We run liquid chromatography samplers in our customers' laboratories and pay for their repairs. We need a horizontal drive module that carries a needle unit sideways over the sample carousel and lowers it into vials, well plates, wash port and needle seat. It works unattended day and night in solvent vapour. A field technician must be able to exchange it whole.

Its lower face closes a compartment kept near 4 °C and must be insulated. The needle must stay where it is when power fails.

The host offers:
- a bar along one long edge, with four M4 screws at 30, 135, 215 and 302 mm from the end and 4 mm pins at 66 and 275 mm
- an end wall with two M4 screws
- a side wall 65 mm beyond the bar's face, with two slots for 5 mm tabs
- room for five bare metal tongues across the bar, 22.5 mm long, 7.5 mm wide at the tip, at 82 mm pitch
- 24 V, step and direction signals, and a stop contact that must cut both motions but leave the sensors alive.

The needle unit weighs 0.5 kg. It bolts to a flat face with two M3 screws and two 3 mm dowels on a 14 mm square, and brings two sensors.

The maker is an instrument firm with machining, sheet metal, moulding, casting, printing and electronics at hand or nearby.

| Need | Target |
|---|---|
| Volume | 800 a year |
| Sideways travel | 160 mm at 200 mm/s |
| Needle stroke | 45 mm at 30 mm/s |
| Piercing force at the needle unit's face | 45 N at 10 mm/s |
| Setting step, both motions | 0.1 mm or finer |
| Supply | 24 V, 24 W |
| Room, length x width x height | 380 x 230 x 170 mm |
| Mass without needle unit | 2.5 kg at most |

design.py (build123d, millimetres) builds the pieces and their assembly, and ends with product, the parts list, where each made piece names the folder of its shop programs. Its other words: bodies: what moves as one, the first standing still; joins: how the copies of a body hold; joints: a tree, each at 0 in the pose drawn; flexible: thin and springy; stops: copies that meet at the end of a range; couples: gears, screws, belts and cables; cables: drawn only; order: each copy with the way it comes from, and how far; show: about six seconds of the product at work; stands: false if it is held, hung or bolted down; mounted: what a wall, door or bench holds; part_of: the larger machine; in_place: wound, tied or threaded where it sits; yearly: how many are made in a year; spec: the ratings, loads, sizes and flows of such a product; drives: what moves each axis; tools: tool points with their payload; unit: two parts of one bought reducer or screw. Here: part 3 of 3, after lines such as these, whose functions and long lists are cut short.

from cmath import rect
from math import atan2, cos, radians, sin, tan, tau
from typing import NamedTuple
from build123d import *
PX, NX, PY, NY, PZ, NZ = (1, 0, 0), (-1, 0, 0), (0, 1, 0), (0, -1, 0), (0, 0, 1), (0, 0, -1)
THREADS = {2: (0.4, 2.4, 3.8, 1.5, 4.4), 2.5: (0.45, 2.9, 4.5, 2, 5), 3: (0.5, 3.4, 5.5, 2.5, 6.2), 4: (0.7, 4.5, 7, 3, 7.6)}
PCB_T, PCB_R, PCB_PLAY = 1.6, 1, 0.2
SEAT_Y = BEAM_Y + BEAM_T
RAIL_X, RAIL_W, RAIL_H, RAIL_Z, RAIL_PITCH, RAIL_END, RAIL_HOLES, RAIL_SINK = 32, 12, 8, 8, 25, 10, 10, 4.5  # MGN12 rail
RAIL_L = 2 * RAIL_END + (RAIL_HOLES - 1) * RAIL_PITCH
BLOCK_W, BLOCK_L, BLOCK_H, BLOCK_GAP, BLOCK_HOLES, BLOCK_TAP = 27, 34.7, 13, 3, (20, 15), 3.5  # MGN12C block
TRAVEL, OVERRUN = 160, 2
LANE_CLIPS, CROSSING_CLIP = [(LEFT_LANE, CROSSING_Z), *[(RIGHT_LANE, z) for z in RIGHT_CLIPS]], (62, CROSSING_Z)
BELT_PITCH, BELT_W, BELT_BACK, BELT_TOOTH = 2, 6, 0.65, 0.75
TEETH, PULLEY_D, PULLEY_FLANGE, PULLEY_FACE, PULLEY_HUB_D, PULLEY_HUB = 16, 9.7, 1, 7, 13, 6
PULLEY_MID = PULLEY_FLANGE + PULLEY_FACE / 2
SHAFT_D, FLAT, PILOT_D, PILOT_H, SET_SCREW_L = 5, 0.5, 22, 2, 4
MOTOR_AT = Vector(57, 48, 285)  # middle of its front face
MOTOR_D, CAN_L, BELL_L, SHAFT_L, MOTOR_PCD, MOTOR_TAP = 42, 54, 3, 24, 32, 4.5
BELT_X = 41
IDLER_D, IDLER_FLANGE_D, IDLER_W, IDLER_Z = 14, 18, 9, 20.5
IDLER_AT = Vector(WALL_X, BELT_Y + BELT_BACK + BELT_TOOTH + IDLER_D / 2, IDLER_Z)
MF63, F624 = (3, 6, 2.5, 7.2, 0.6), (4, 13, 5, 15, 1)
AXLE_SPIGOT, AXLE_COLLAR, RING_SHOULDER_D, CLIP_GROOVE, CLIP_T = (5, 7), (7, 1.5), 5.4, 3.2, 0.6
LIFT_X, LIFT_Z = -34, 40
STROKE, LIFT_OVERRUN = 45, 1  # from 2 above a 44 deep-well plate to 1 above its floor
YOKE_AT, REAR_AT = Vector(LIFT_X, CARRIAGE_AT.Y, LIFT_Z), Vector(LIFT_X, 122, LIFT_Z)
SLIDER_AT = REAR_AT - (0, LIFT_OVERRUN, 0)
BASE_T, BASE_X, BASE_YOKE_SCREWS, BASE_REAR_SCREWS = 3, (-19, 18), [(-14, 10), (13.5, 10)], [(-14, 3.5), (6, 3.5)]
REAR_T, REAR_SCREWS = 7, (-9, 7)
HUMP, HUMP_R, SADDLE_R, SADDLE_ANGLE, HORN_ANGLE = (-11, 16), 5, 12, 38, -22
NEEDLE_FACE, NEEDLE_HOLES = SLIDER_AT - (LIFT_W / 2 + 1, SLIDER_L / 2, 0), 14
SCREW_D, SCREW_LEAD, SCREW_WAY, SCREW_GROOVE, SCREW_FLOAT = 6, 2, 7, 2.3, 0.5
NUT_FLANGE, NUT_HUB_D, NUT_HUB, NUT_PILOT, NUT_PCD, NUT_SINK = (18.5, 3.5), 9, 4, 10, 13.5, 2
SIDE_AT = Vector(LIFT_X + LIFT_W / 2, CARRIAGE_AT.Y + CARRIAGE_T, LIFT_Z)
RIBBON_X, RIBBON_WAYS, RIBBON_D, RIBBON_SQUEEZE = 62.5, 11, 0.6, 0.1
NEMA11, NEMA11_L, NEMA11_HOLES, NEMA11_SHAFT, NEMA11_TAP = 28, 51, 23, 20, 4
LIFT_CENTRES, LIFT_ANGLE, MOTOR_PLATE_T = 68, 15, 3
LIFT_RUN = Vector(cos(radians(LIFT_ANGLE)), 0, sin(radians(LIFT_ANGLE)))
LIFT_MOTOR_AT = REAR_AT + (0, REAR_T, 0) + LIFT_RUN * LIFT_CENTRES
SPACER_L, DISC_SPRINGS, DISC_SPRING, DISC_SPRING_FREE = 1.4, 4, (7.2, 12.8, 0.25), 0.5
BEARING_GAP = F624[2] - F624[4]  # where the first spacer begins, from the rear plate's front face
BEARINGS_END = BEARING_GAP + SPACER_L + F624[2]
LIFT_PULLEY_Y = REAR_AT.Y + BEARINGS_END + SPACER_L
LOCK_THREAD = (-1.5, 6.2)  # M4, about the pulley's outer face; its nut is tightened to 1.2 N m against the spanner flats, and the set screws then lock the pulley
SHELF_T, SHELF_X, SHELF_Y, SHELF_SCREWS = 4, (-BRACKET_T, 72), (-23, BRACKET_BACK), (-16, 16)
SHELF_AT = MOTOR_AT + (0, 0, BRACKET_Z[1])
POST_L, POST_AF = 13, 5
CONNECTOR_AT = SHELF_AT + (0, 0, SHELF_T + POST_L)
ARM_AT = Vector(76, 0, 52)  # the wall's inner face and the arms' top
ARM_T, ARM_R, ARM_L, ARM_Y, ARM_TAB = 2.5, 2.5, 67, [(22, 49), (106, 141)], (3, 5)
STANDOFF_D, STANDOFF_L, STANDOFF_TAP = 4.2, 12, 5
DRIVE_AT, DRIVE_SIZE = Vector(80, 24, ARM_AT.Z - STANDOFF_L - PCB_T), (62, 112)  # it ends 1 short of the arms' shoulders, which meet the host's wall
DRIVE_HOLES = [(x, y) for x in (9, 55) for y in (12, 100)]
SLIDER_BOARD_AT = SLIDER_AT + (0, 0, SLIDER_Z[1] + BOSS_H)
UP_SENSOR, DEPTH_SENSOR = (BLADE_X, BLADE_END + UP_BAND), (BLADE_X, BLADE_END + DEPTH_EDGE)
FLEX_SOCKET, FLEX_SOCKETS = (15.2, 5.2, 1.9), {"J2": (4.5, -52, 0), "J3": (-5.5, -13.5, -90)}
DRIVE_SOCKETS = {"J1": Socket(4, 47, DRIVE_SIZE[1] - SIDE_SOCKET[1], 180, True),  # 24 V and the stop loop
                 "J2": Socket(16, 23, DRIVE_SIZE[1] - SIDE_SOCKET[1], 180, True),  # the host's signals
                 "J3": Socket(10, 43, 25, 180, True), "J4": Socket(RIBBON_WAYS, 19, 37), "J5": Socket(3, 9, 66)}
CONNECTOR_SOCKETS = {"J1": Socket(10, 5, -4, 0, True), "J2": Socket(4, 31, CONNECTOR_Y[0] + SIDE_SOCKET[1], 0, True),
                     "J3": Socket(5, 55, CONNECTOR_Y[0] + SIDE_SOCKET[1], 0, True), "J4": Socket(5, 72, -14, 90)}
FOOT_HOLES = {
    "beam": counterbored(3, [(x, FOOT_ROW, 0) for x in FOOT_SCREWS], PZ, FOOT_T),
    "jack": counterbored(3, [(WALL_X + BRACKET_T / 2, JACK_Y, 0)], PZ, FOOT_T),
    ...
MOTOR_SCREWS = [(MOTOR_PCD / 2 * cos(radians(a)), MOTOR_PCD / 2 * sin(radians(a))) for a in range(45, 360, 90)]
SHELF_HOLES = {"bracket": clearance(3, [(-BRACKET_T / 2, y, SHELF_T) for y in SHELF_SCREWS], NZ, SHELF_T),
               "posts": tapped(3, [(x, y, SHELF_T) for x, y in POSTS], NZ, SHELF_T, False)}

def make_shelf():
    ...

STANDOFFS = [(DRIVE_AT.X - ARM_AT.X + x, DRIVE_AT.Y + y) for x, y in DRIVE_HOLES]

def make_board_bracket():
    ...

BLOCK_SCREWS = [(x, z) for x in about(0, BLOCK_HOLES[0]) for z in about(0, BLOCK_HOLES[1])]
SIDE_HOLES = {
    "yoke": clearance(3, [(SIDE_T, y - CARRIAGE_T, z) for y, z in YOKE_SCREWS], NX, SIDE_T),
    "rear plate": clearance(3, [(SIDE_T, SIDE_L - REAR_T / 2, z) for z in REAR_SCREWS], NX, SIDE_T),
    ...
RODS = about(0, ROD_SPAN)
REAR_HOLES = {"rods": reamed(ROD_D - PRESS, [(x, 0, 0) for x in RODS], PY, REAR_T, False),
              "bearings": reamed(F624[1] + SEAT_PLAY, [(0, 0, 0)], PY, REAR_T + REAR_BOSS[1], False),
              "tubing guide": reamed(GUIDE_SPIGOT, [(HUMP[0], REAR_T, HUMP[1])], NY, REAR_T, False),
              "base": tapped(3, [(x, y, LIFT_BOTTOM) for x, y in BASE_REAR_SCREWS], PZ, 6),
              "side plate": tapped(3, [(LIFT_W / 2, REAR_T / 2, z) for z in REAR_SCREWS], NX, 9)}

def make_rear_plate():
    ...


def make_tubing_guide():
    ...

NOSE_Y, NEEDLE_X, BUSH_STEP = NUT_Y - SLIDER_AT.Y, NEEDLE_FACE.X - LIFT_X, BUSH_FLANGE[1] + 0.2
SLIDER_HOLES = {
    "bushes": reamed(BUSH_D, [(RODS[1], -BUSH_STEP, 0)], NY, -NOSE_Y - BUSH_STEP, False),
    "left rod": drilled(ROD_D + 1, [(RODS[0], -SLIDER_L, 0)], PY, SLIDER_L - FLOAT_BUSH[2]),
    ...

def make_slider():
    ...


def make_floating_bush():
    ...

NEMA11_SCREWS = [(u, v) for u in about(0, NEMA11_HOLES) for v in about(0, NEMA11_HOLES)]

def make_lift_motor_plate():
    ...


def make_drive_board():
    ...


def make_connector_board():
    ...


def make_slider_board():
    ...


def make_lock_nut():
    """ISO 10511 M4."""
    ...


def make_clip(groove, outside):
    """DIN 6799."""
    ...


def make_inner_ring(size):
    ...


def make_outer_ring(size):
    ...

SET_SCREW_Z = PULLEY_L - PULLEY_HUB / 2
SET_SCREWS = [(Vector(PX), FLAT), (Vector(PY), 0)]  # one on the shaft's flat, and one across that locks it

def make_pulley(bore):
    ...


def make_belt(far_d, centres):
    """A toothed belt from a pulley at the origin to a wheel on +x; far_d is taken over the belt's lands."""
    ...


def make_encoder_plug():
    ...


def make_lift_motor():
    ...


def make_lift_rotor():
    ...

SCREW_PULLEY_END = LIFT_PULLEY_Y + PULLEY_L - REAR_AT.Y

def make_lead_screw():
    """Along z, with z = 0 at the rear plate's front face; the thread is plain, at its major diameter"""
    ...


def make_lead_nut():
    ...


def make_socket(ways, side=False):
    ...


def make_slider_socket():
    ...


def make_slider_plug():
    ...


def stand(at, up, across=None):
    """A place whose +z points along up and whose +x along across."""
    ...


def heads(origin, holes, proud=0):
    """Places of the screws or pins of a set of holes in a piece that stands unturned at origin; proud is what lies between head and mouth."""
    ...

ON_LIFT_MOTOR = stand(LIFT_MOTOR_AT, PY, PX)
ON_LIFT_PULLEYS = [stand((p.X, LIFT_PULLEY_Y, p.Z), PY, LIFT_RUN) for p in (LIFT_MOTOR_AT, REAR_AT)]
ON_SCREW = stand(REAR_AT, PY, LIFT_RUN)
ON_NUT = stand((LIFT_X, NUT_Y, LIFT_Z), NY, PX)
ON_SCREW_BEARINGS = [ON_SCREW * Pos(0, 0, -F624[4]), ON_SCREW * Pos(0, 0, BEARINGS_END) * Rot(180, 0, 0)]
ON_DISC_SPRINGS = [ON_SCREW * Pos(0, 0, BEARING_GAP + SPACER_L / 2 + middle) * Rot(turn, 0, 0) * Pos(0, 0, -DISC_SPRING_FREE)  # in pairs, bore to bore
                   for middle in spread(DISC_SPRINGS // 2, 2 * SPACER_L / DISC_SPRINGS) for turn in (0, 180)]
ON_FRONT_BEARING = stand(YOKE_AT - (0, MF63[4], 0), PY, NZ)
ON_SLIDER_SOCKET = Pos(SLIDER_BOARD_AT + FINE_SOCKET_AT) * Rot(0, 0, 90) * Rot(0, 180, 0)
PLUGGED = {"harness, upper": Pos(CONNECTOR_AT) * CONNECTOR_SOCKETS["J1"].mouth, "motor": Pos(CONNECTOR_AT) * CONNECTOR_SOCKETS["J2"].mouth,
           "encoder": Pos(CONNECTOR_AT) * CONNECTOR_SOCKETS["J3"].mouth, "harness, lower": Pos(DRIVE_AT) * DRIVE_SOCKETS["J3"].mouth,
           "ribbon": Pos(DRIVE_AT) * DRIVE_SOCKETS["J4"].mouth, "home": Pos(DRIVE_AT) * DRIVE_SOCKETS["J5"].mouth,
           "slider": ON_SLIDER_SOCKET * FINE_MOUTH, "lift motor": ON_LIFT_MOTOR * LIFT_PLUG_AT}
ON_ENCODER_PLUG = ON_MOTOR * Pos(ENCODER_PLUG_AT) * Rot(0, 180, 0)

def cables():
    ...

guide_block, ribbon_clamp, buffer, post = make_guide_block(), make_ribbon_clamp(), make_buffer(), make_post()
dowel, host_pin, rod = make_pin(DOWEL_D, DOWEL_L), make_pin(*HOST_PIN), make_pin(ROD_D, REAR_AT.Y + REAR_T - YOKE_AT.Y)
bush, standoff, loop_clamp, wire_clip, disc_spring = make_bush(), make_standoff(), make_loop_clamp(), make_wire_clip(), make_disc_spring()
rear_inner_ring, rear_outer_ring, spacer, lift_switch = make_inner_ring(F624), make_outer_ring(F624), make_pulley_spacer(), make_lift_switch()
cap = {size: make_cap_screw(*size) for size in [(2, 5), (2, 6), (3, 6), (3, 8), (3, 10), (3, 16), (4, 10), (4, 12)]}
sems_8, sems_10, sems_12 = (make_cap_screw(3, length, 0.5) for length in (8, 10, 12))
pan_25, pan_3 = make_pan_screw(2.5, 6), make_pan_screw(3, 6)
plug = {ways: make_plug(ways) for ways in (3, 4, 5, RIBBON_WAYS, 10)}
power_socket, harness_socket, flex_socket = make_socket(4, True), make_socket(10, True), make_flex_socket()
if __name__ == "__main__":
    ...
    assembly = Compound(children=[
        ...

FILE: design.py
        *[p * cap[3, 8] for p in heads(REAR_AT, REAR_HOLES["base"], BASE_T)],  # Base screw
        Pos(REAR_AT) * make_rear_plate(),  # Rear plate-1
        *[p * cap[3, 16] for p in heads(SIDE_AT, SIDE_HOLES["rear plate"])],  # Rear plate screw
        stand(REAR_AT + (HUMP[0], REAR_T, HUMP[1]), PY) * make_tubing_guide(),  # Tubing guide-1
        *[stand(YOKE_AT + (x, 0, 0), PY) * rod for x in RODS],  # Guide rod
        *[p * rear_inner_ring for p in ON_SCREW_BEARINGS],  # Rear inner ring
        *[p * rear_outer_ring for p in ON_SCREW_BEARINGS],  # Rear outer ring
        ON_FRONT_BEARING * make_inner_ring(MF63),  # Front inner ring-1
        ON_FRONT_BEARING * make_outer_ring(MF63),  # Front outer ring-1
        ON_SCREW * make_lead_screw(),  # Lead screw-1
        ON_FRONT_BEARING * Pos(0, 0, -SCREW_FLOAT - CLIP_T) * make_clip(SCREW_GROOVE, 6),  # Screw clip-1
        ON_NUT * make_lead_nut(),  # Lead nut-1
        *[p * cap[2, 6] for p in heads(SLIDER_AT, SLIDER_HOLES["nut"], NUT_FLANGE[1] - NUT_SINK)],  # Nut screw
        Pos(SLIDER_AT) * make_slider(),  # Slider-1
        *[stand(SLIDER_AT + (RODS[1], y, 0), way) * bush for y, way in ((-BUSH_STEP, NY), (NOSE_Y, PY))],  # Bush
        stand(SLIDER_AT + (RODS[0], 0, 0), NY, PX) * make_floating_bush(),  # Floating bush-1
        *[ON_SCREW * Pos(0, 0, z) * spacer for z in (BEARING_GAP, BEARINGS_END)],  # Pulley spacer
        *[p * disc_spring for p in ON_DISC_SPRINGS],  # Disc spring
        ON_LIFT_PULLEYS[1] * make_pulley(F624[0]),  # Screw pulley-1
        ON_SCREW * Pos(0, 0, SCREW_PULLEY_END) * make_lock_nut(),  # Lock nut-1
        stand(LIFT_MOTOR_AT + (0, MOTOR_PLATE_T, 0), NY, PX) * make_lift_motor_plate(),  # Lift motor plate-1
        *[p * sems_10 for p in heads(SIDE_AT, SIDE_HOLES["motor plate"], MOTOR_PLATE_T)],  # Motor plate screw
        ON_LIFT_MOTOR * make_lift_motor(),  # Lift motor-1
        stand(LIFT_MOTOR_AT, PY, LIFT_RUN) * make_lift_rotor(),  # Lift rotor-1
        *[ON_LIFT_MOTOR * Pos(u, v, MOTOR_PLATE_T) * pan_25 for u, v in NEMA11_SCREWS],  # Lift motor screw
        stand((LIFT_X, LIFT_PULLEY_Y + PULLEY_MID, LIFT_Z), PY, LIFT_RUN) * make_belt(PULLEY_D, LIFT_CENTRES),  # Lift belt-1

        Pos(SLIDER_BOARD_AT) * make_slider_board(),  # Slider board-1
        *[p * pan_25 for p in heads(SLIDER_AT, SLIDER_HOLES["board"], PCB_T)],  # Slider board screw
        ON_SLIDER_SOCKET * make_slider_socket(),  # Slider socket-1
        *[stand(SLIDER_BOARD_AT + at, NZ, PX) * lift_switch for at in (UP_SENSOR, DEPTH_SENSOR)],  # Lift switch
        *[Pos(SLIDER_BOARD_AT + (x, y, PCB_T)) * Rot(0, 0, turn) * flex_socket for x, y, turn in FLEX_SOCKETS.values()],  # Flex socket

        Pos(SHELF_AT) * make_shelf(),  # Shelf-1
        *[p * cap[3, 10] for p in heads(SHELF_AT, SHELF_HOLES["bracket"])],  # Shelf screw
        *[p * post for p in heads(SHELF_AT, SHELF_HOLES["posts"])],  # Post
        Pos(CONNECTOR_AT) * make_connector_board(),  # Connector board-1
        *[p * pan_3 for p in heads(SHELF_AT, SHELF_HOLES["posts"], POST_L + PCB_T)],  # Board screw
        Pos(CONNECTOR_AT) * CONNECTOR_SOCKETS["J1"].seat * harness_socket,  # Harness socket-1
        Pos(CONNECTOR_AT) * CONNECTOR_SOCKETS["J2"].seat * power_socket,  # Power socket-1
        Pos(CONNECTOR_AT) * CONNECTOR_SOCKETS["J3"].seat * make_socket(5, True),  # Sensor socket-1
        Pos(CONNECTOR_AT) * CONNECTOR_SOCKETS["J4"].seat * make_socket(5),  # Service socket-1

        Pos(ARM_AT) * make_board_bracket(),  # Board bracket-1
        *[p * sems_8 for p in heads((0, 0, 0), FOOT_HOLES["bracket"], ARM_T)],  # Board bracket screw
        *[stand(ARM_AT + (x, y, 0), NZ) * standoff for x, y in STANDOFFS],  # Standoff
        Pos(DRIVE_AT) * make_drive_board(),  # Drive board-1
        *[stand(DRIVE_AT + (x, y, 0), NZ) * pan_3 for x, y in DRIVE_HOLES],  # Board screw
        Pos(DRIVE_AT) * DRIVE_SOCKETS["J1"].seat * power_socket,  # Power socket-2
        Pos(DRIVE_AT) * DRIVE_SOCKETS["J2"].seat * make_socket(DRIVE_SOCKETS["J2"].ways, True),  # Host socket-1

        Pos(DRIVE_AT) * DRIVE_SOCKETS["J3"].seat * harness_socket,  # Harness socket-2
        Pos(DRIVE_AT) * DRIVE_SOCKETS["J4"].seat * make_socket(RIBBON_WAYS),  # Ribbon socket-1
        Pos(DRIVE_AT) * DRIVE_SOCKETS["J5"].seat * make_socket(3),  # Home socket-1

        *[PLUGGED[name] * plug[10] for name in ("harness, upper", "harness, lower")],  # Harness plug
        *[PLUGGED[name] * plug[4] for name in ("motor", "lift motor")],  # Motor plug
        PLUGGED["encoder"] * plug[5],  # Sensor plug-1
        PLUGGED["slider"] * make_slider_plug(),  # Slider plug-1
        PLUGGED["ribbon"] * plug[RIBBON_WAYS],  # Ribbon plug-1
        PLUGGED["home"] * plug[3],  # Home plug-1
        ON_ENCODER_PLUG * make_encoder_plug(),  # Encoder plug-1
    ])


def copies(name, *numbers):
    return [f"{name}-{k}" for k in numbers]


def thread(d, start, end, male=False):
    return {"male": male, "d": d, "pitch": THREADS[d][0], "from": list(start), "to": list(end)}


def made(name, material, finish):
    return {name: {"folder": name.lower().replace(" ", "_"), "material": material, "finish": finish}}


def bought(name, what, finish=None, material=None, grams=None, threads=None):
    return {name: {key: value for key, value in dict(bought=what, finish=finish, material=material, grams=grams, threads=threads).items() if value}}


def connector(name, what, grams=0.5):
    return bought(name, what, "#e6e3d8 plastic", "PA6", grams)


def put(names, way, travel=30):
    return {"put": [names] if isinstance(names, str) else names, "from": way, "travel": travel}


BAR, SHEET, STAINLESS, TURNING_STEEL, ACETAL = "aluminium 6061-T6", "aluminium 5052-H32", "stainless steel 304", "stainless steel 303", "acetal (POM)"
BLACK, BROWN, CLEAR, FOAM = "#1b1b1e anodised", "#3a322e anodised", "#b0aea9 anodised", "#1a1b1f rubber"
MOTOR = "round hybrid stepper motor 42 x 57, 24 V 1.2 A, 0.25 N m, with 500-line 5 V encoder"
LIFT_MOTOR = "stepper motor NEMA 11 x 51, 24 V 0.67 A, 0.12 N m"
LEAD_SCREW = "lead screw 6 x 2, stainless, ends machined, with flanged PEEK nut"
ON_DRIVE_BOARD = ["Power socket-2", "Host socket-1", "Harness socket-2", "Ribbon socket-1", "Home socket-1"]
ON_CONNECTOR_BOARD = ["Harness socket-1", "Power socket-1", "Sensor socket-1", "Service socket-1"]
BEAM_CLIPS, FENCE_CLIP_COPY = copies("Wire clip", *range(1, len(LANE_CLIPS) + 2)), f"Wire clip-{len(LANE_CLIPS) + 2}"
UNDER_SLIDER_BOARD, DISC_STACK = ["Slider socket-1", *copies("Lift switch", 1, 2)], copies("Disc spring", *range(1, DISC_SPRINGS + 1))
SEMS = "socket cap screw M3x{} with captive washer"


def pulley_thread(bore):
    return [thread(3, *[way * d / 2 + (0, 0, SET_SCREW_Z) for d in (PULLEY_HUB_D, bore)]) for way, _ in SET_SCREWS]


product = {
    "name": "Autosampler horizontal drive",
    "yearly": 800,
    "part_of": "HPLC autosampler",
    "stands": False,
    "mounted": ["Beam-1"],
    "pieces": {
        **made("Beam", BAR, BLACK), **made("Cover plate", BAR, BLACK), **made("Foam panel", "foam", FOAM),
        **made("Foot plate", BAR, BLACK), **made("Motor bracket", BAR, BLACK), **made("Shelf", SHEET, CLEAR), **made("Board bracket", SHEET, CLEAR),
        **made("Switch plate", STAINLESS, "stainless steel"), **made("Tensioner", BAR, BLACK), **made("Idler", BAR, "aluminium"),
        **made("Idler axle", TURNING_STEEL, "stainless steel"), **made("Carriage", BAR, BLACK), **made("Belt clamp", BAR, BLACK),
        **made("Ribbon clamp", BAR, BLACK), **made("Loop clamp", BAR, BLACK), **made("Ribbon arm", SHEET, BLACK),
        **made("Home vane", STAINLESS, "stainless steel"), **made("Side plate", BAR, BLACK), **made("Yoke", BAR, BROWN),
        **made("Lift base", SHEET, BLACK), **made("Lift vane", STAINLESS, "stainless steel"), **made("Rear plate", BAR, BLACK),
        **made("Tubing guide", BAR, BLACK), **made("Slider", BAR, "#2e2d2a anodised"),
        **made("Lift motor plate", SHEET, "#535760 anodised"), **made("Pulley spacer", TURNING_STEEL, "stainless steel"), **made("Floating bush", ACETAL, "black plastic"),
        **made("Drive board", "FR4", "#14785f plastic"), **made("Connector board", "FR4", "#6f9a76 plastic"), **made("Slider board", "FR4", "#8aa552 plastic"),
        **bought("Motor can", MOTOR, "chrome", "steel", 265, [thread(3, (u, v, 0), (u, v, -MOTOR_TAP)) for u, v in MOTOR_SCREWS]),
        **bought("Motor end bell", MOTOR, "black plastic", "PA6-GF30", 10), **bought("Motor rotor", MOTOR, "steel", "steel", 95),
        **bought("Encoder", MOTOR, "#1c1b20 plastic", "PC", 14),
        **bought("Lift motor", LIFT_MOTOR, "#26262a paint", "steel", 145, [thread(2.5, (u, v, 0), (u, v, -NEMA11_TAP)) for u, v in NEMA11_SCREWS]),
        **bought("Lift rotor", LIFT_MOTOR, "steel", "steel", 45),
        **bought("Rail", f"profile rail MGN12 x {RAIL_L}, hardened stainless", "stainless steel", "stainless steel 420", 155),
        **bought("Guide block", "linear guide ball block MGN12C", "stainless steel", "stainless steel 420", 34,
                 [thread(3, (x, BLOCK_H, z), (x, BLOCK_H - BLOCK_TAP, z)) for x, z in BLOCK_SCREWS]),
        **bought("Motor pulley", "toothed pulley GT2, 16 teeth, bore 5", "aluminium", BAR, 3, pulley_thread(SHAFT_D)),
        **bought("Screw pulley", "toothed pulley GT2, 16 teeth, bore 4", "aluminium", BAR, 3, pulley_thread(F624[0])),
        **bought("Travel belt", "toothed belt GT2 x 6, 570 long", "black rubber", "rubber", 5), **bought("Lift belt", "toothed belt GT2 x 6, 168 long", "black rubber", "rubber", 1),
        **bought("Lead screw", LEAD_SCREW, "#d2dde3 polished", "stainless steel 303", 20,
                 [thread(4, (0, 0, SCREW_PULLEY_END + LOCK_THREAD[0]), (0, 0, SCREW_PULLEY_END + LOCK_THREAD[1]), True)]),
        **bought("Lead nut", LEAD_SCREW, "#c2b08c plastic", "PEEK", 2),
        **bought("Guide rod", "ground shaft 5 h6 x 102, hardened stainless", "stainless steel", "stainless steel 420", 15),
        **bought("Bush", "flanged polymer bush 5 x 7 x 5, flange 11 x 1", "#3c3c3e plastic", ACETAL, 0.2),
        "Disc spring": {"bought": "ball bearing disc spring 12.8 x 7.2 x 0.25", "finish": "blackened steel", "material": "spring steel", "grams": 0.17, "flexible": True},
        **bought("Wire clip", "push-in wire saddle 7 x 7, for a 3 mm hole", "#e6e3d8 plastic", "PA6", 0.2),
        **bought("Inner ring", "flanged ball bearing F684ZZ", "steel", "steel", 0.4), **bought("Outer ring", "flanged ball bearing F684ZZ", "steel", "steel", 0.8),
        **bought("Rear inner ring", "flanged ball bearing F624ZZ", "steel", "steel", 1), **bought("Rear outer ring", "flanged ball bearing F624ZZ", "steel", "steel", 2.4),
        **bought("Front inner ring", "flanged ball bearing MF63ZZ", "steel", "steel", 0.1), **bought("Front outer ring", "flanged ball bearing MF63ZZ", "steel", "steel", 0.25),
        **bought("Home switch", "slotted optical switch 5 V 15 mA, with lead", "black plastic", "PC", 2),
        **bought("Lift switch", "slotted optical switch TCPT1350X01, 15 mA, surface mount", "black plastic", "PPS-GF40", 0.1),
        **bought("Buffer", "push-in rubber buffer 7 x 3", "black rubber", "rubber", 0.2),
        **bought("Post", "hexagon spacer M3 x 13 + 4, male and female", "#5a4f45 patinated", "brass C360", 2, [thread(3, (0, 0, 0), (0, 0, -SHELF_T), True), thread(3, (0, 0, POST_L), (0, 0, POST_L - 7))]),
        **bought("Standoff", "blind self-clinching standoff M3 x 12", "zinc steel", "steel", 1, [thread(3, (0, 0, STANDOFF_L), (0, 0, STANDOFF_L - STANDOFF_TAP))]),
        **bought("Dowel", "ISO2338 3x8"), **bought("Locating pin", "ISO2338 4x10"),
        **bought("Axle clip", "DIN6799 3.2"), **bought("Screw clip", "DIN6799 2.3", "stainless steel"), **bought("Lock nut", "ISO10511 M4"), **bought("Set screw", "ISO4026 M3x4"),
        **{name: {"bought": "ISO4762 " + size, "finish": "stainless steel"} for name, size in {
            "Cover screw": "M3x8", "Foot screw": "M3x10", "Rail screw": "M3x10", "Clamp screw": "M3x10", "Shelf screw": "M3x10", "Bracket screw": "M4x10", "Motor screw": "M3x8", "Jack screw": "M3x16",
            "Switch plate screw": "M3x8", "Switch screw": "M2x5", "Block screw": "M3x6", "Side plate screw": "M4x12", "Yoke screw": "M3x16", "Rear plate screw": "M3x16",
            "Base screw": "M3x8", "Ribbon arm screw": "M3x8", "Arm clamp screw": "M3x8", "Nut screw": "M2x6"}.items()},
        **{name: {"bought": "ISO7045 M2.5x6"} for name in ("Vane screw", "Lift vane screw", "Slider board screw", "Loop clamp screw", "Lift motor screw")}, **bought("Board screw", "ISO7045 M3x6"),
        **bought("Tensioner screw", SEMS.format(12), "steel", "steel", 1.1, [thread(3, (0, 0, 0), (0, 0, -11.5), True)]),
        **bought("Motor plate screw", SEMS.format(10), "steel", "steel", 1, [thread(3, (0, 0, 0), (0, 0, -9.5), True)]),
        **bought("Board bracket screw", SEMS.format(8), "steel", "steel", 0.9, [thread(3, (0, 0, 0), (0, 0, -7.5), True)]),
        **connector("Power socket", "socket JST S4B-PH-K, 2 A"), **connector("Host socket", "socket JST S16B-PH-K, 2 A"),
        **connector("Harness socket", "socket JST S10B-PH-K, 2 A"), **connector("Service socket", "socket JST B5B-PH-K, 2 A"),
        **connector("Ribbon socket", "socket JST B11B-PH-K, 2 A"), **connector("Home socket", "socket JST B3B-PH-K, 2 A"),
        **connector("Sensor socket", "socket JST S5B-PH-K, 2 A"), **connector("Flex socket", "flex cable socket, 10 ways at 1 mm", 0.2),
        **connector("Slider socket", "socket JST SM07B-SRSS-TB, 1 A", 0.2), **connector("Slider plug", "plug JST SHR-07V-S, 1 A", 0.1),
        **connector("Harness plug", "plug JST PHR-10, 2 A"), **connector("Motor plug", "plug JST PHR-4, 2 A"), **connector("Sensor plug", "plug JST PHR-5, 2 A"),
        **connector("Ribbon plug", "plug JST PHR-11, 2 A"), **connector("Home plug", "plug JST PHR-3, 2 A"), **connector("Encoder plug", "keyed plug, 5 ways at 2.54 mm", 1)},
    "bodies": {
        "frame": ["Beam-1"],
        "motor": ["Motor rotor-1", "Motor pulley-1", *copies("Set screw", 1, 2)],
        "idler": ["Idler-1", *copies("Outer ring", 1, 2)],
        "carriage": ["Carriage-1", *copies("Guide block", 1, 2), *copies("Block screw", *range(1, 9)), "Belt clamp-1", "Ribbon clamp-2", *copies("Clamp screw", 3, 4),
                     *copies("Arm clamp screw", 1, 2), "Loop clamp-1", *copies("Loop clamp screw", 1, 2), *copies("Lift vane screw", 1, 2),
                     "Home vane-1", *copies("Vane screw", 1, 2), "Side plate-1", "Dowel-4", *copies("Side plate screw", 1, 2), "Yoke-1", *copies("Yoke screw", 1, 2), "Lift vane-1",
                     "Ribbon arm-1", *copies("Ribbon arm screw", 1, 2), "Lift base-1", *copies("Base screw", 1, 2, 3, 4), "Rear plate-1", *copies("Rear plate screw", 1, 2),
                     "Tubing guide-1", *copies("Guide rod", 1, 2), *copies("Rear outer ring", 1, 2), *DISC_STACK, "Front outer ring-1",
                     "Lift motor plate-1", *copies("Motor plate screw", 1, 2), "Lift motor-1", *copies("Lift motor screw", 1, 2, 3, 4), "Motor plug-2", "Lift belt-1"],
        "lift rotor": ["Lift rotor-1", "Motor pulley-2", *copies("Set screw", 3, 4)],
        "lead screw": ["Lead screw-1", *copies("Rear inner ring", 1, 2), "Front inner ring-1", "Screw clip-1", *copies("Pulley spacer", 1, 2),
                       "Screw pulley-1", *copies("Set screw", 5, 6), "Lock nut-1"],
        "slider": ["Slider-1", *copies("Bush", 1, 2), "Floating bush-1", "Lead nut-1", *copies("Nut screw", 1, 2), "Slider board-1", *copies("Slider board screw", 1, 2),
                   *UNDER_SLIDER_BOARD, *copies("Flex socket", 1, 2), "Slider plug-1", "Loop clamp-2", *copies("Loop clamp screw", 3, 4)]},
    "joins": [
        ["Foam panel-1", "Cover plate-1", "glue"],
        ["Rear outer ring-1", "Rear plate-1", "glue"],  # retaining compound; the piercing thrust bears on its flange
        *[[pin, "Beam-1", "press"] for pin in copies("Dowel", 1, 2, 3) + copies("Locating pin", 1, 2) + BEAM_CLIPS], [FENCE_CLIP_COPY, "Board bracket-1", "press"], ["Dowel-4", "Side plate-1", "press"],
        ["Buffer-1", "Foot plate-1", "press"], ["Buffer-2", "Motor bracket-1", "press"], ["Idler axle-1", "Tensioner-1", "press"],
        *[[ring, "Idler-1", "press"] for ring in copies("Outer ring", 1, 2)], ["Front outer ring-1", "Yoke-1", "press"],
        *[[copy, "Rear plate-1", "press"] for copy in (*copies("Guide rod", 1, 2), "Tubing guide-1")],
        *[[bush, "Slider-1", "press"] for bush in (*copies("Bush", 1, 2), "Floating bush-1")],
        *[[copy, "Board bracket-1", "press"] for copy in copies("Standoff", 1, 2, 3, 4)],  # clinched: the sheet flows into a groove under each head
        *[[copy, "Drive board-1", "solder"] for copy in ON_DRIVE_BOARD],
        *[[copy, "Connector board-1", "solder"] for copy in ON_CONNECTOR_BOARD],
        *[[copy, "Slider board-1", "solder"] for copy in (*UNDER_SLIDER_BOARD, *copies("Flex socket", 1, 2))],
        # The plugs hold by their contacts and a friction catch, and pull out by hand
        ["Harness plug-1", "Harness socket-1", "press"], ["Harness plug-2", "Harness socket-2", "press"], ["Motor plug-1", "Power socket-1", "press"],
        ["Motor plug-2", "Lift motor-1", "press"], ["Sensor plug-1", "Sensor socket-1", "press"], ["Slider plug-1", "Slider socket-1", "press"],
        ["Ribbon plug-1", "Ribbon socket-1", "press"], ["Home plug-1", "Home socket-1", "press"], ["Encoder plug-1", "Encoder-1", "press"]],
    "joints": [
        {"name": "travel", "type": "slide", "on": "frame", "moves": "carriage", "at": (RAIL_X, SEAT_Y + RAIL_H, LIFT_Z), "axis": PZ, "range": [-OVERRUN, TRAVEL + OVERRUN]},
        {"name": "lift", "type": "slide", "on": "carriage", "moves": "slider", "at": SLIDER_AT, "axis": NY, "range": [-LIFT_OVERRUN, STROKE + LIFT_OVERRUN]},
        {"name": "motor", "type": "hinge", "on": "frame", "moves": "motor", "at": MOTOR_AT, "axis": NX},
        {"name": "idler", "type": "hinge", "on": "frame", "moves": "idler", "at": (BELT_X, IDLER_AT.Y, IDLER_Z), "axis": NX},
        {"name": "lead screw", "type": "hinge", "on": "carriage", "moves": "lead screw", "at": REAR_AT, "axis": PY},
        {"name": "lift rotor", "type": "hinge", "on": "carriage", "moves": "lift rotor", "at": LIFT_MOTOR_AT, "axis": PY}],
    "stops": [{"joint": "travel", "at": -OVERRUN, "between": ["Carriage-1", "Buffer-1"]}, {"joint": "travel", "at": TRAVEL + OVERRUN, "between": ["Carriage-1", "Buffer-2"]},
              {"joint": "lift", "at": -LIFT_OVERRUN, "between": ["Slider-1", "Rear plate-1"]}, {"joint": "lift", "at": STROKE + LIFT_OVERRUN, "between": ["Lead nut-1", "Yoke-1"]}],
    "couples": [
        {"follows": "motor", "drive": "travel", "ratio": 360 / (TEETH * BELT_PITCH), "between": ["Motor pulley-1", "Belt clamp-1"], "belt": "Travel belt-1"},
        {"follows": "idler", "drive": "motor", "between": ["Idler-1", "Motor pulley-1"], "belt": "Travel belt-1"},
        {"follows": "lead screw", "drive": "lift", "ratio": 360 / SCREW_LEAD, "between": ["Lead screw-1", "Lead nut-1"], "unit": True},
        {"follows": "lift rotor", "drive": "lead screw", "between": ["Motor pulley-2", "Screw pulley-1"], "belt": "Lift belt-1"}],
    # Travel: 0.15 N m running and 0.23 N m at low speed on a pitch radius of 5.09. The travel is level in service, and the lift's screw locks itself.
    # Lift: 0.06 N m at 900 rpm and 0.09 N m up to 300 rpm, on a lead of 2. At a friction of 0.2 the screw passes 0.37, the belt 0.95, and the bushes,
    # 33 apart with the needle face 21 beside the screw, 0.8: 0.28 in all. The septum is pierced at 10 mm/s, with at least 1.5 times its 45 N in hand within 24 W.
    "drives": [{"joint": "travel", "by": ["Motor can-1", "Motor rotor-1"], "rated": 29, "peak": 45, "speed": 200, "brake": False},
               {"joint": "lift", "by": ["Lift motor-1", "Lift rotor-1"], "rated": 50, "peak": 75, "speed": 30, "brake": False}],
    "tools": [{"on": "Slider-1", "at": NEEDLE_FACE, "payload_kg": 0.5}],
    # Rails: 24 V from the host at J1 of the drive board, laid out for 1.2 A behind a 2 A fuse; the drivers' currents are set to hold the draw to 1.0 A. The motor rail runs out and back through the host's stop contact, which cuts both drivers.
    #   It comes back through a soft start (Q1), which raises it at 4 V/ms after every reset (0.45 A into its 100 uF); a 24 V suppressor takes the motors' braking energy.
    #   5 V, 0.2 A from the drive board's step-down converter feeds encoder and sensors.
    # Travel motor, 1.2 A: driver U2, four twisted wires of the harness, connector board, its four twisted leads.
    # Encoder: five leads, connector board, a screened cable of its own in the harness, with the screen grounded next to the phases in each plug.
    # Lift motor, 0.67 A: driver U3, four ways of the ribbon (30 AWG). The lift's up and depth switches and the needle unit's two inputs: slider board,
    #   seven ways of the ribbon, with two grounds and the 5 V way between them and the phases. Home switch: three leads along the clips to J5.
    #   All five are pulled up on the drive board, and "up" is the lit switch pulling low: a broken way, a loose plug or a dead LED reads as "not up".
    # Each of these eight signals passes an RC filter and a Schmitt buffer (U4, U5) on its way to the host at J2. There is no brake and no fan.
    "cables": cables(),
    "order": [
        put("Beam-1", PZ),
        put(copies("Dowel", 1, 2), NZ), put("Dowel-3", PY), put(copies("Locating pin", 1, 2), PX), put(BEAM_CLIPS, PY),
        put("Rail-1", PY), put(copies("Rail screw", *range(1, RAIL_HOLES + 1)), PY),
        put("Guide block-2", NZ, 90), put("Guide block-1", NZ, 60),
        {"group": "motor", "steps": [
            put("Motor bracket-1", PZ), put("Buffer-2", NZ), put(["Motor can-1", "Motor end bell-1", "Motor rotor-1", "Encoder-1"], PX, 40),
            put(copies("Motor screw", 1, 2, 3, 4), NX), put("Motor pulley-1", NX), put("Set screw-1", PY), put("Set screw-2", PZ)]},
        {"put": ["@motor"], "path": [(0.25, 0, 0), (0, 30, 0)]}, put(copies("Bracket screw", 1, 2), NY),
        put("Cover plate-1", NY), put(copies("Cover screw", *range(1, 7)), PY),
        {"group": "foot", "steps": [put("Foot plate-1", PZ), put("Buffer-1", PZ)]},
        put("@foot", NZ), put(copies("Foot screw", 1, 2, 3), NZ),
        {"group": "switch", "steps": [put("Switch plate-1", PZ), put("Home switch-1", PX), put(copies("Switch screw", 1, 2), PX)]},
        put("@switch", NX), put(copies("Switch plate screw", 1, 2), NX),
        put("Carriage-1", PY), put(copies("Block screw", *range(1, 9)), PY), put("Home vane-1", NX), put(copies("Vane screw", 1, 2), NX),
        {"group": "idler", "steps": [put("Idler-1", PZ), put(["Inner ring-1", "Outer ring-1"], PX), put(["Inner ring-2", "Outer ring-2"], NX)]},
        {"group": "tensioner", "steps": [put("Tensioner-1", PZ), put("Idler axle-1", NX), put("@idler", NX), put("Axle clip-1", NY)]},
        put("@tensioner", PY, 60), {"put": ["Travel belt-1"], "in_place": "wound"},  # an endless belt, looped over both flanges with the tensioner slid in by BELT_SLACK
        put(copies("Tensioner screw", 1, 2), PY), put("Jack screw-1", NZ),
        {"put": ["Belt clamp-1"], "path": [(0, 1.8, 0), (-30, 0, 0)]}, put(copies("Clamp screw", 3, 4), PY),
        {"group": "slider", "steps": [
            put("Slider-1", PZ), put(["Bush-1", "Floating bush-1"], PY), put("Bush-2", NY), put(["Lead screw-1", "Lead nut-1"], NY, 80), put(copies("Nut screw", 1, 2), NY)]},
        {"group": "yoke", "steps": [put("Yoke-1", PZ), put(["Front inner ring-1", "Front outer ring-1"], NY)]},
        {"group": "side plate", "steps": [
            put("Side plate-1", PZ), put("Dowel-4", NY), put("Lift vane-1", NX), put(copies("Lift vane screw", 1, 2), NX), put("Ribbon arm-1", NZ, 40), put(copies("Ribbon arm screw", 1, 2), NZ)]},
        {"group": "lift motor", "steps": [
            put("Lift motor plate-1", PZ), put(["Lift motor-1", "Lift rotor-1"], NY), put(copies("Lift motor screw", 1, 2, 3, 4), PY), put("Motor pulley-2", PY),
            put("Set screw-3", LIFT_RUN), put("Set screw-4", Vector(PY).cross(LIFT_RUN))]},
        {"group": "slider board", "steps": [put("Slider board-1", PZ), put(UNDER_SLIDER_BOARD, NZ), put(copies("Flex socket", 1, 2), PZ)]},
        {"group": "lift", "steps": [
            put("Rear plate-1", PZ), put(copies("Guide rod", 1, 2), NY), put("Tubing guide-1", PY), put(["Rear inner ring-1", "Rear outer ring-1"], NY), put("@slider", NY, 130),
            put("Pulley spacer-1", PY), *[put(disc, PY) for disc in DISC_STACK], put(["Rear inner ring-2", "Rear outer ring-2"], PY), put("Pulley spacer-2", PY), put("Screw pulley-1", PY),
            put("Lock nut-1", PY),  # with the slider run 20 forward, which bares the spanner flats
            put("Set screw-5", LIFT_RUN), put("Set screw-6", Vector(PY).cross(LIFT_RUN)),
            put("@yoke", NY, 50), put("Screw clip-1", PZ),
            put("@side plate", PX), put(copies("Yoke screw", 1, 2), PX), put(copies("Rear plate screw", 1, 2), PX),
            put("Lift base-1", NZ), put(copies("Base screw", 1, 2, 3, 4), NZ), put("@slider board", PZ), put(copies("Slider board screw", 1, 2), PZ),
            put("@lift motor", PX, 60), {"put": ["Lift belt-1"], "in_place": "wound"},  # looped over both hubs with the motor plate slid in by BELT_SLACK, then pulled to 20 N
            put(copies("Motor plate screw", 1, 2), PY)]},
        {"put": ["@lift"], "path": [(-0.25, 0, 0), (0, 60, 0)]}, put(copies("Side plate screw", 1, 2), NY),
        put("Shelf-1", PZ), put(copies("Shelf screw", 1, 2), PZ), put(copies("Post", 1, 2, 3, 4), PZ),
        {"group": "connector board", "steps": [put("Connector board-1", PZ), put(ON_CONNECTOR_BOARD, PZ)]},
        put("@connector board", PZ), put(copies("Board screw", 1, 2, 3, 4), PZ),
        {"group": "drive board", "steps": [put("Drive board-1", PZ), put(ON_DRIVE_BOARD, PZ)]},
        {"group": "board bracket", "steps": [
            put("Board bracket-1", PZ), put(copies("Standoff", 1, 2, 3, 4), PZ), put(FENCE_CLIP_COPY, PX), put("@drive board", NZ, 50), put(copies("Board screw", 5, 6, 7, 8), NZ)]},
        put("@board bracket", PX, 40), put(copies("Board bracket screw", 1, 2), PZ),
        put(["Ribbon plug-1", "Home plug-1"], PZ, 12), put("Harness plug-2", PY, 12),
        put(["Harness plug-1", "Motor plug-1", "Sensor plug-1"], NY, 8), {"put": ["Motor plug-2"], "path": [(0, 0, -8), (26, 0, 0), (0, 0, 60)]},
        put(["Encoder plug-1", "Slider plug-1"], PX, 12),
        # The leads are pushed into their clips from the open side, and the ribbon is laid under its four clamps
        put(copies("Ribbon clamp", 1, 2), PY), put(copies("Clamp screw", 1, 2) + copies("Arm clamp screw", 1, 2), PY),
        put(copies("Loop clamp", 1, 2), PZ), put(copies("Loop clamp screw", 1, 2, 3, 4), PZ),
        put("Foam panel-1", NY)],
    "show": [{"move": {"travel": 60}, "seconds": 0.5}, {"move": {"lift": 6}, "seconds": 0.6}, {"move": {"lift": STROKE}, "seconds": 1.3}, {"move": {"lift": 0}, "seconds": 1.5},
             {"move": {"travel": TRAVEL}, "seconds": 0.7}, {"move": {"lift": 15}, "seconds": 0.6}, {"move": {"lift": 0}, "seconds": 0.5}, {"move": {"travel": 0}, "seconds": 1.1}],
    "spec": {"grams": 2000, "volts": 24, "watts": 24,
             "loads": [{"on": "Slider-1", "newtons": 45, "way": PY, "at": NEEDLE_FACE}]},  # piercing a septum
}
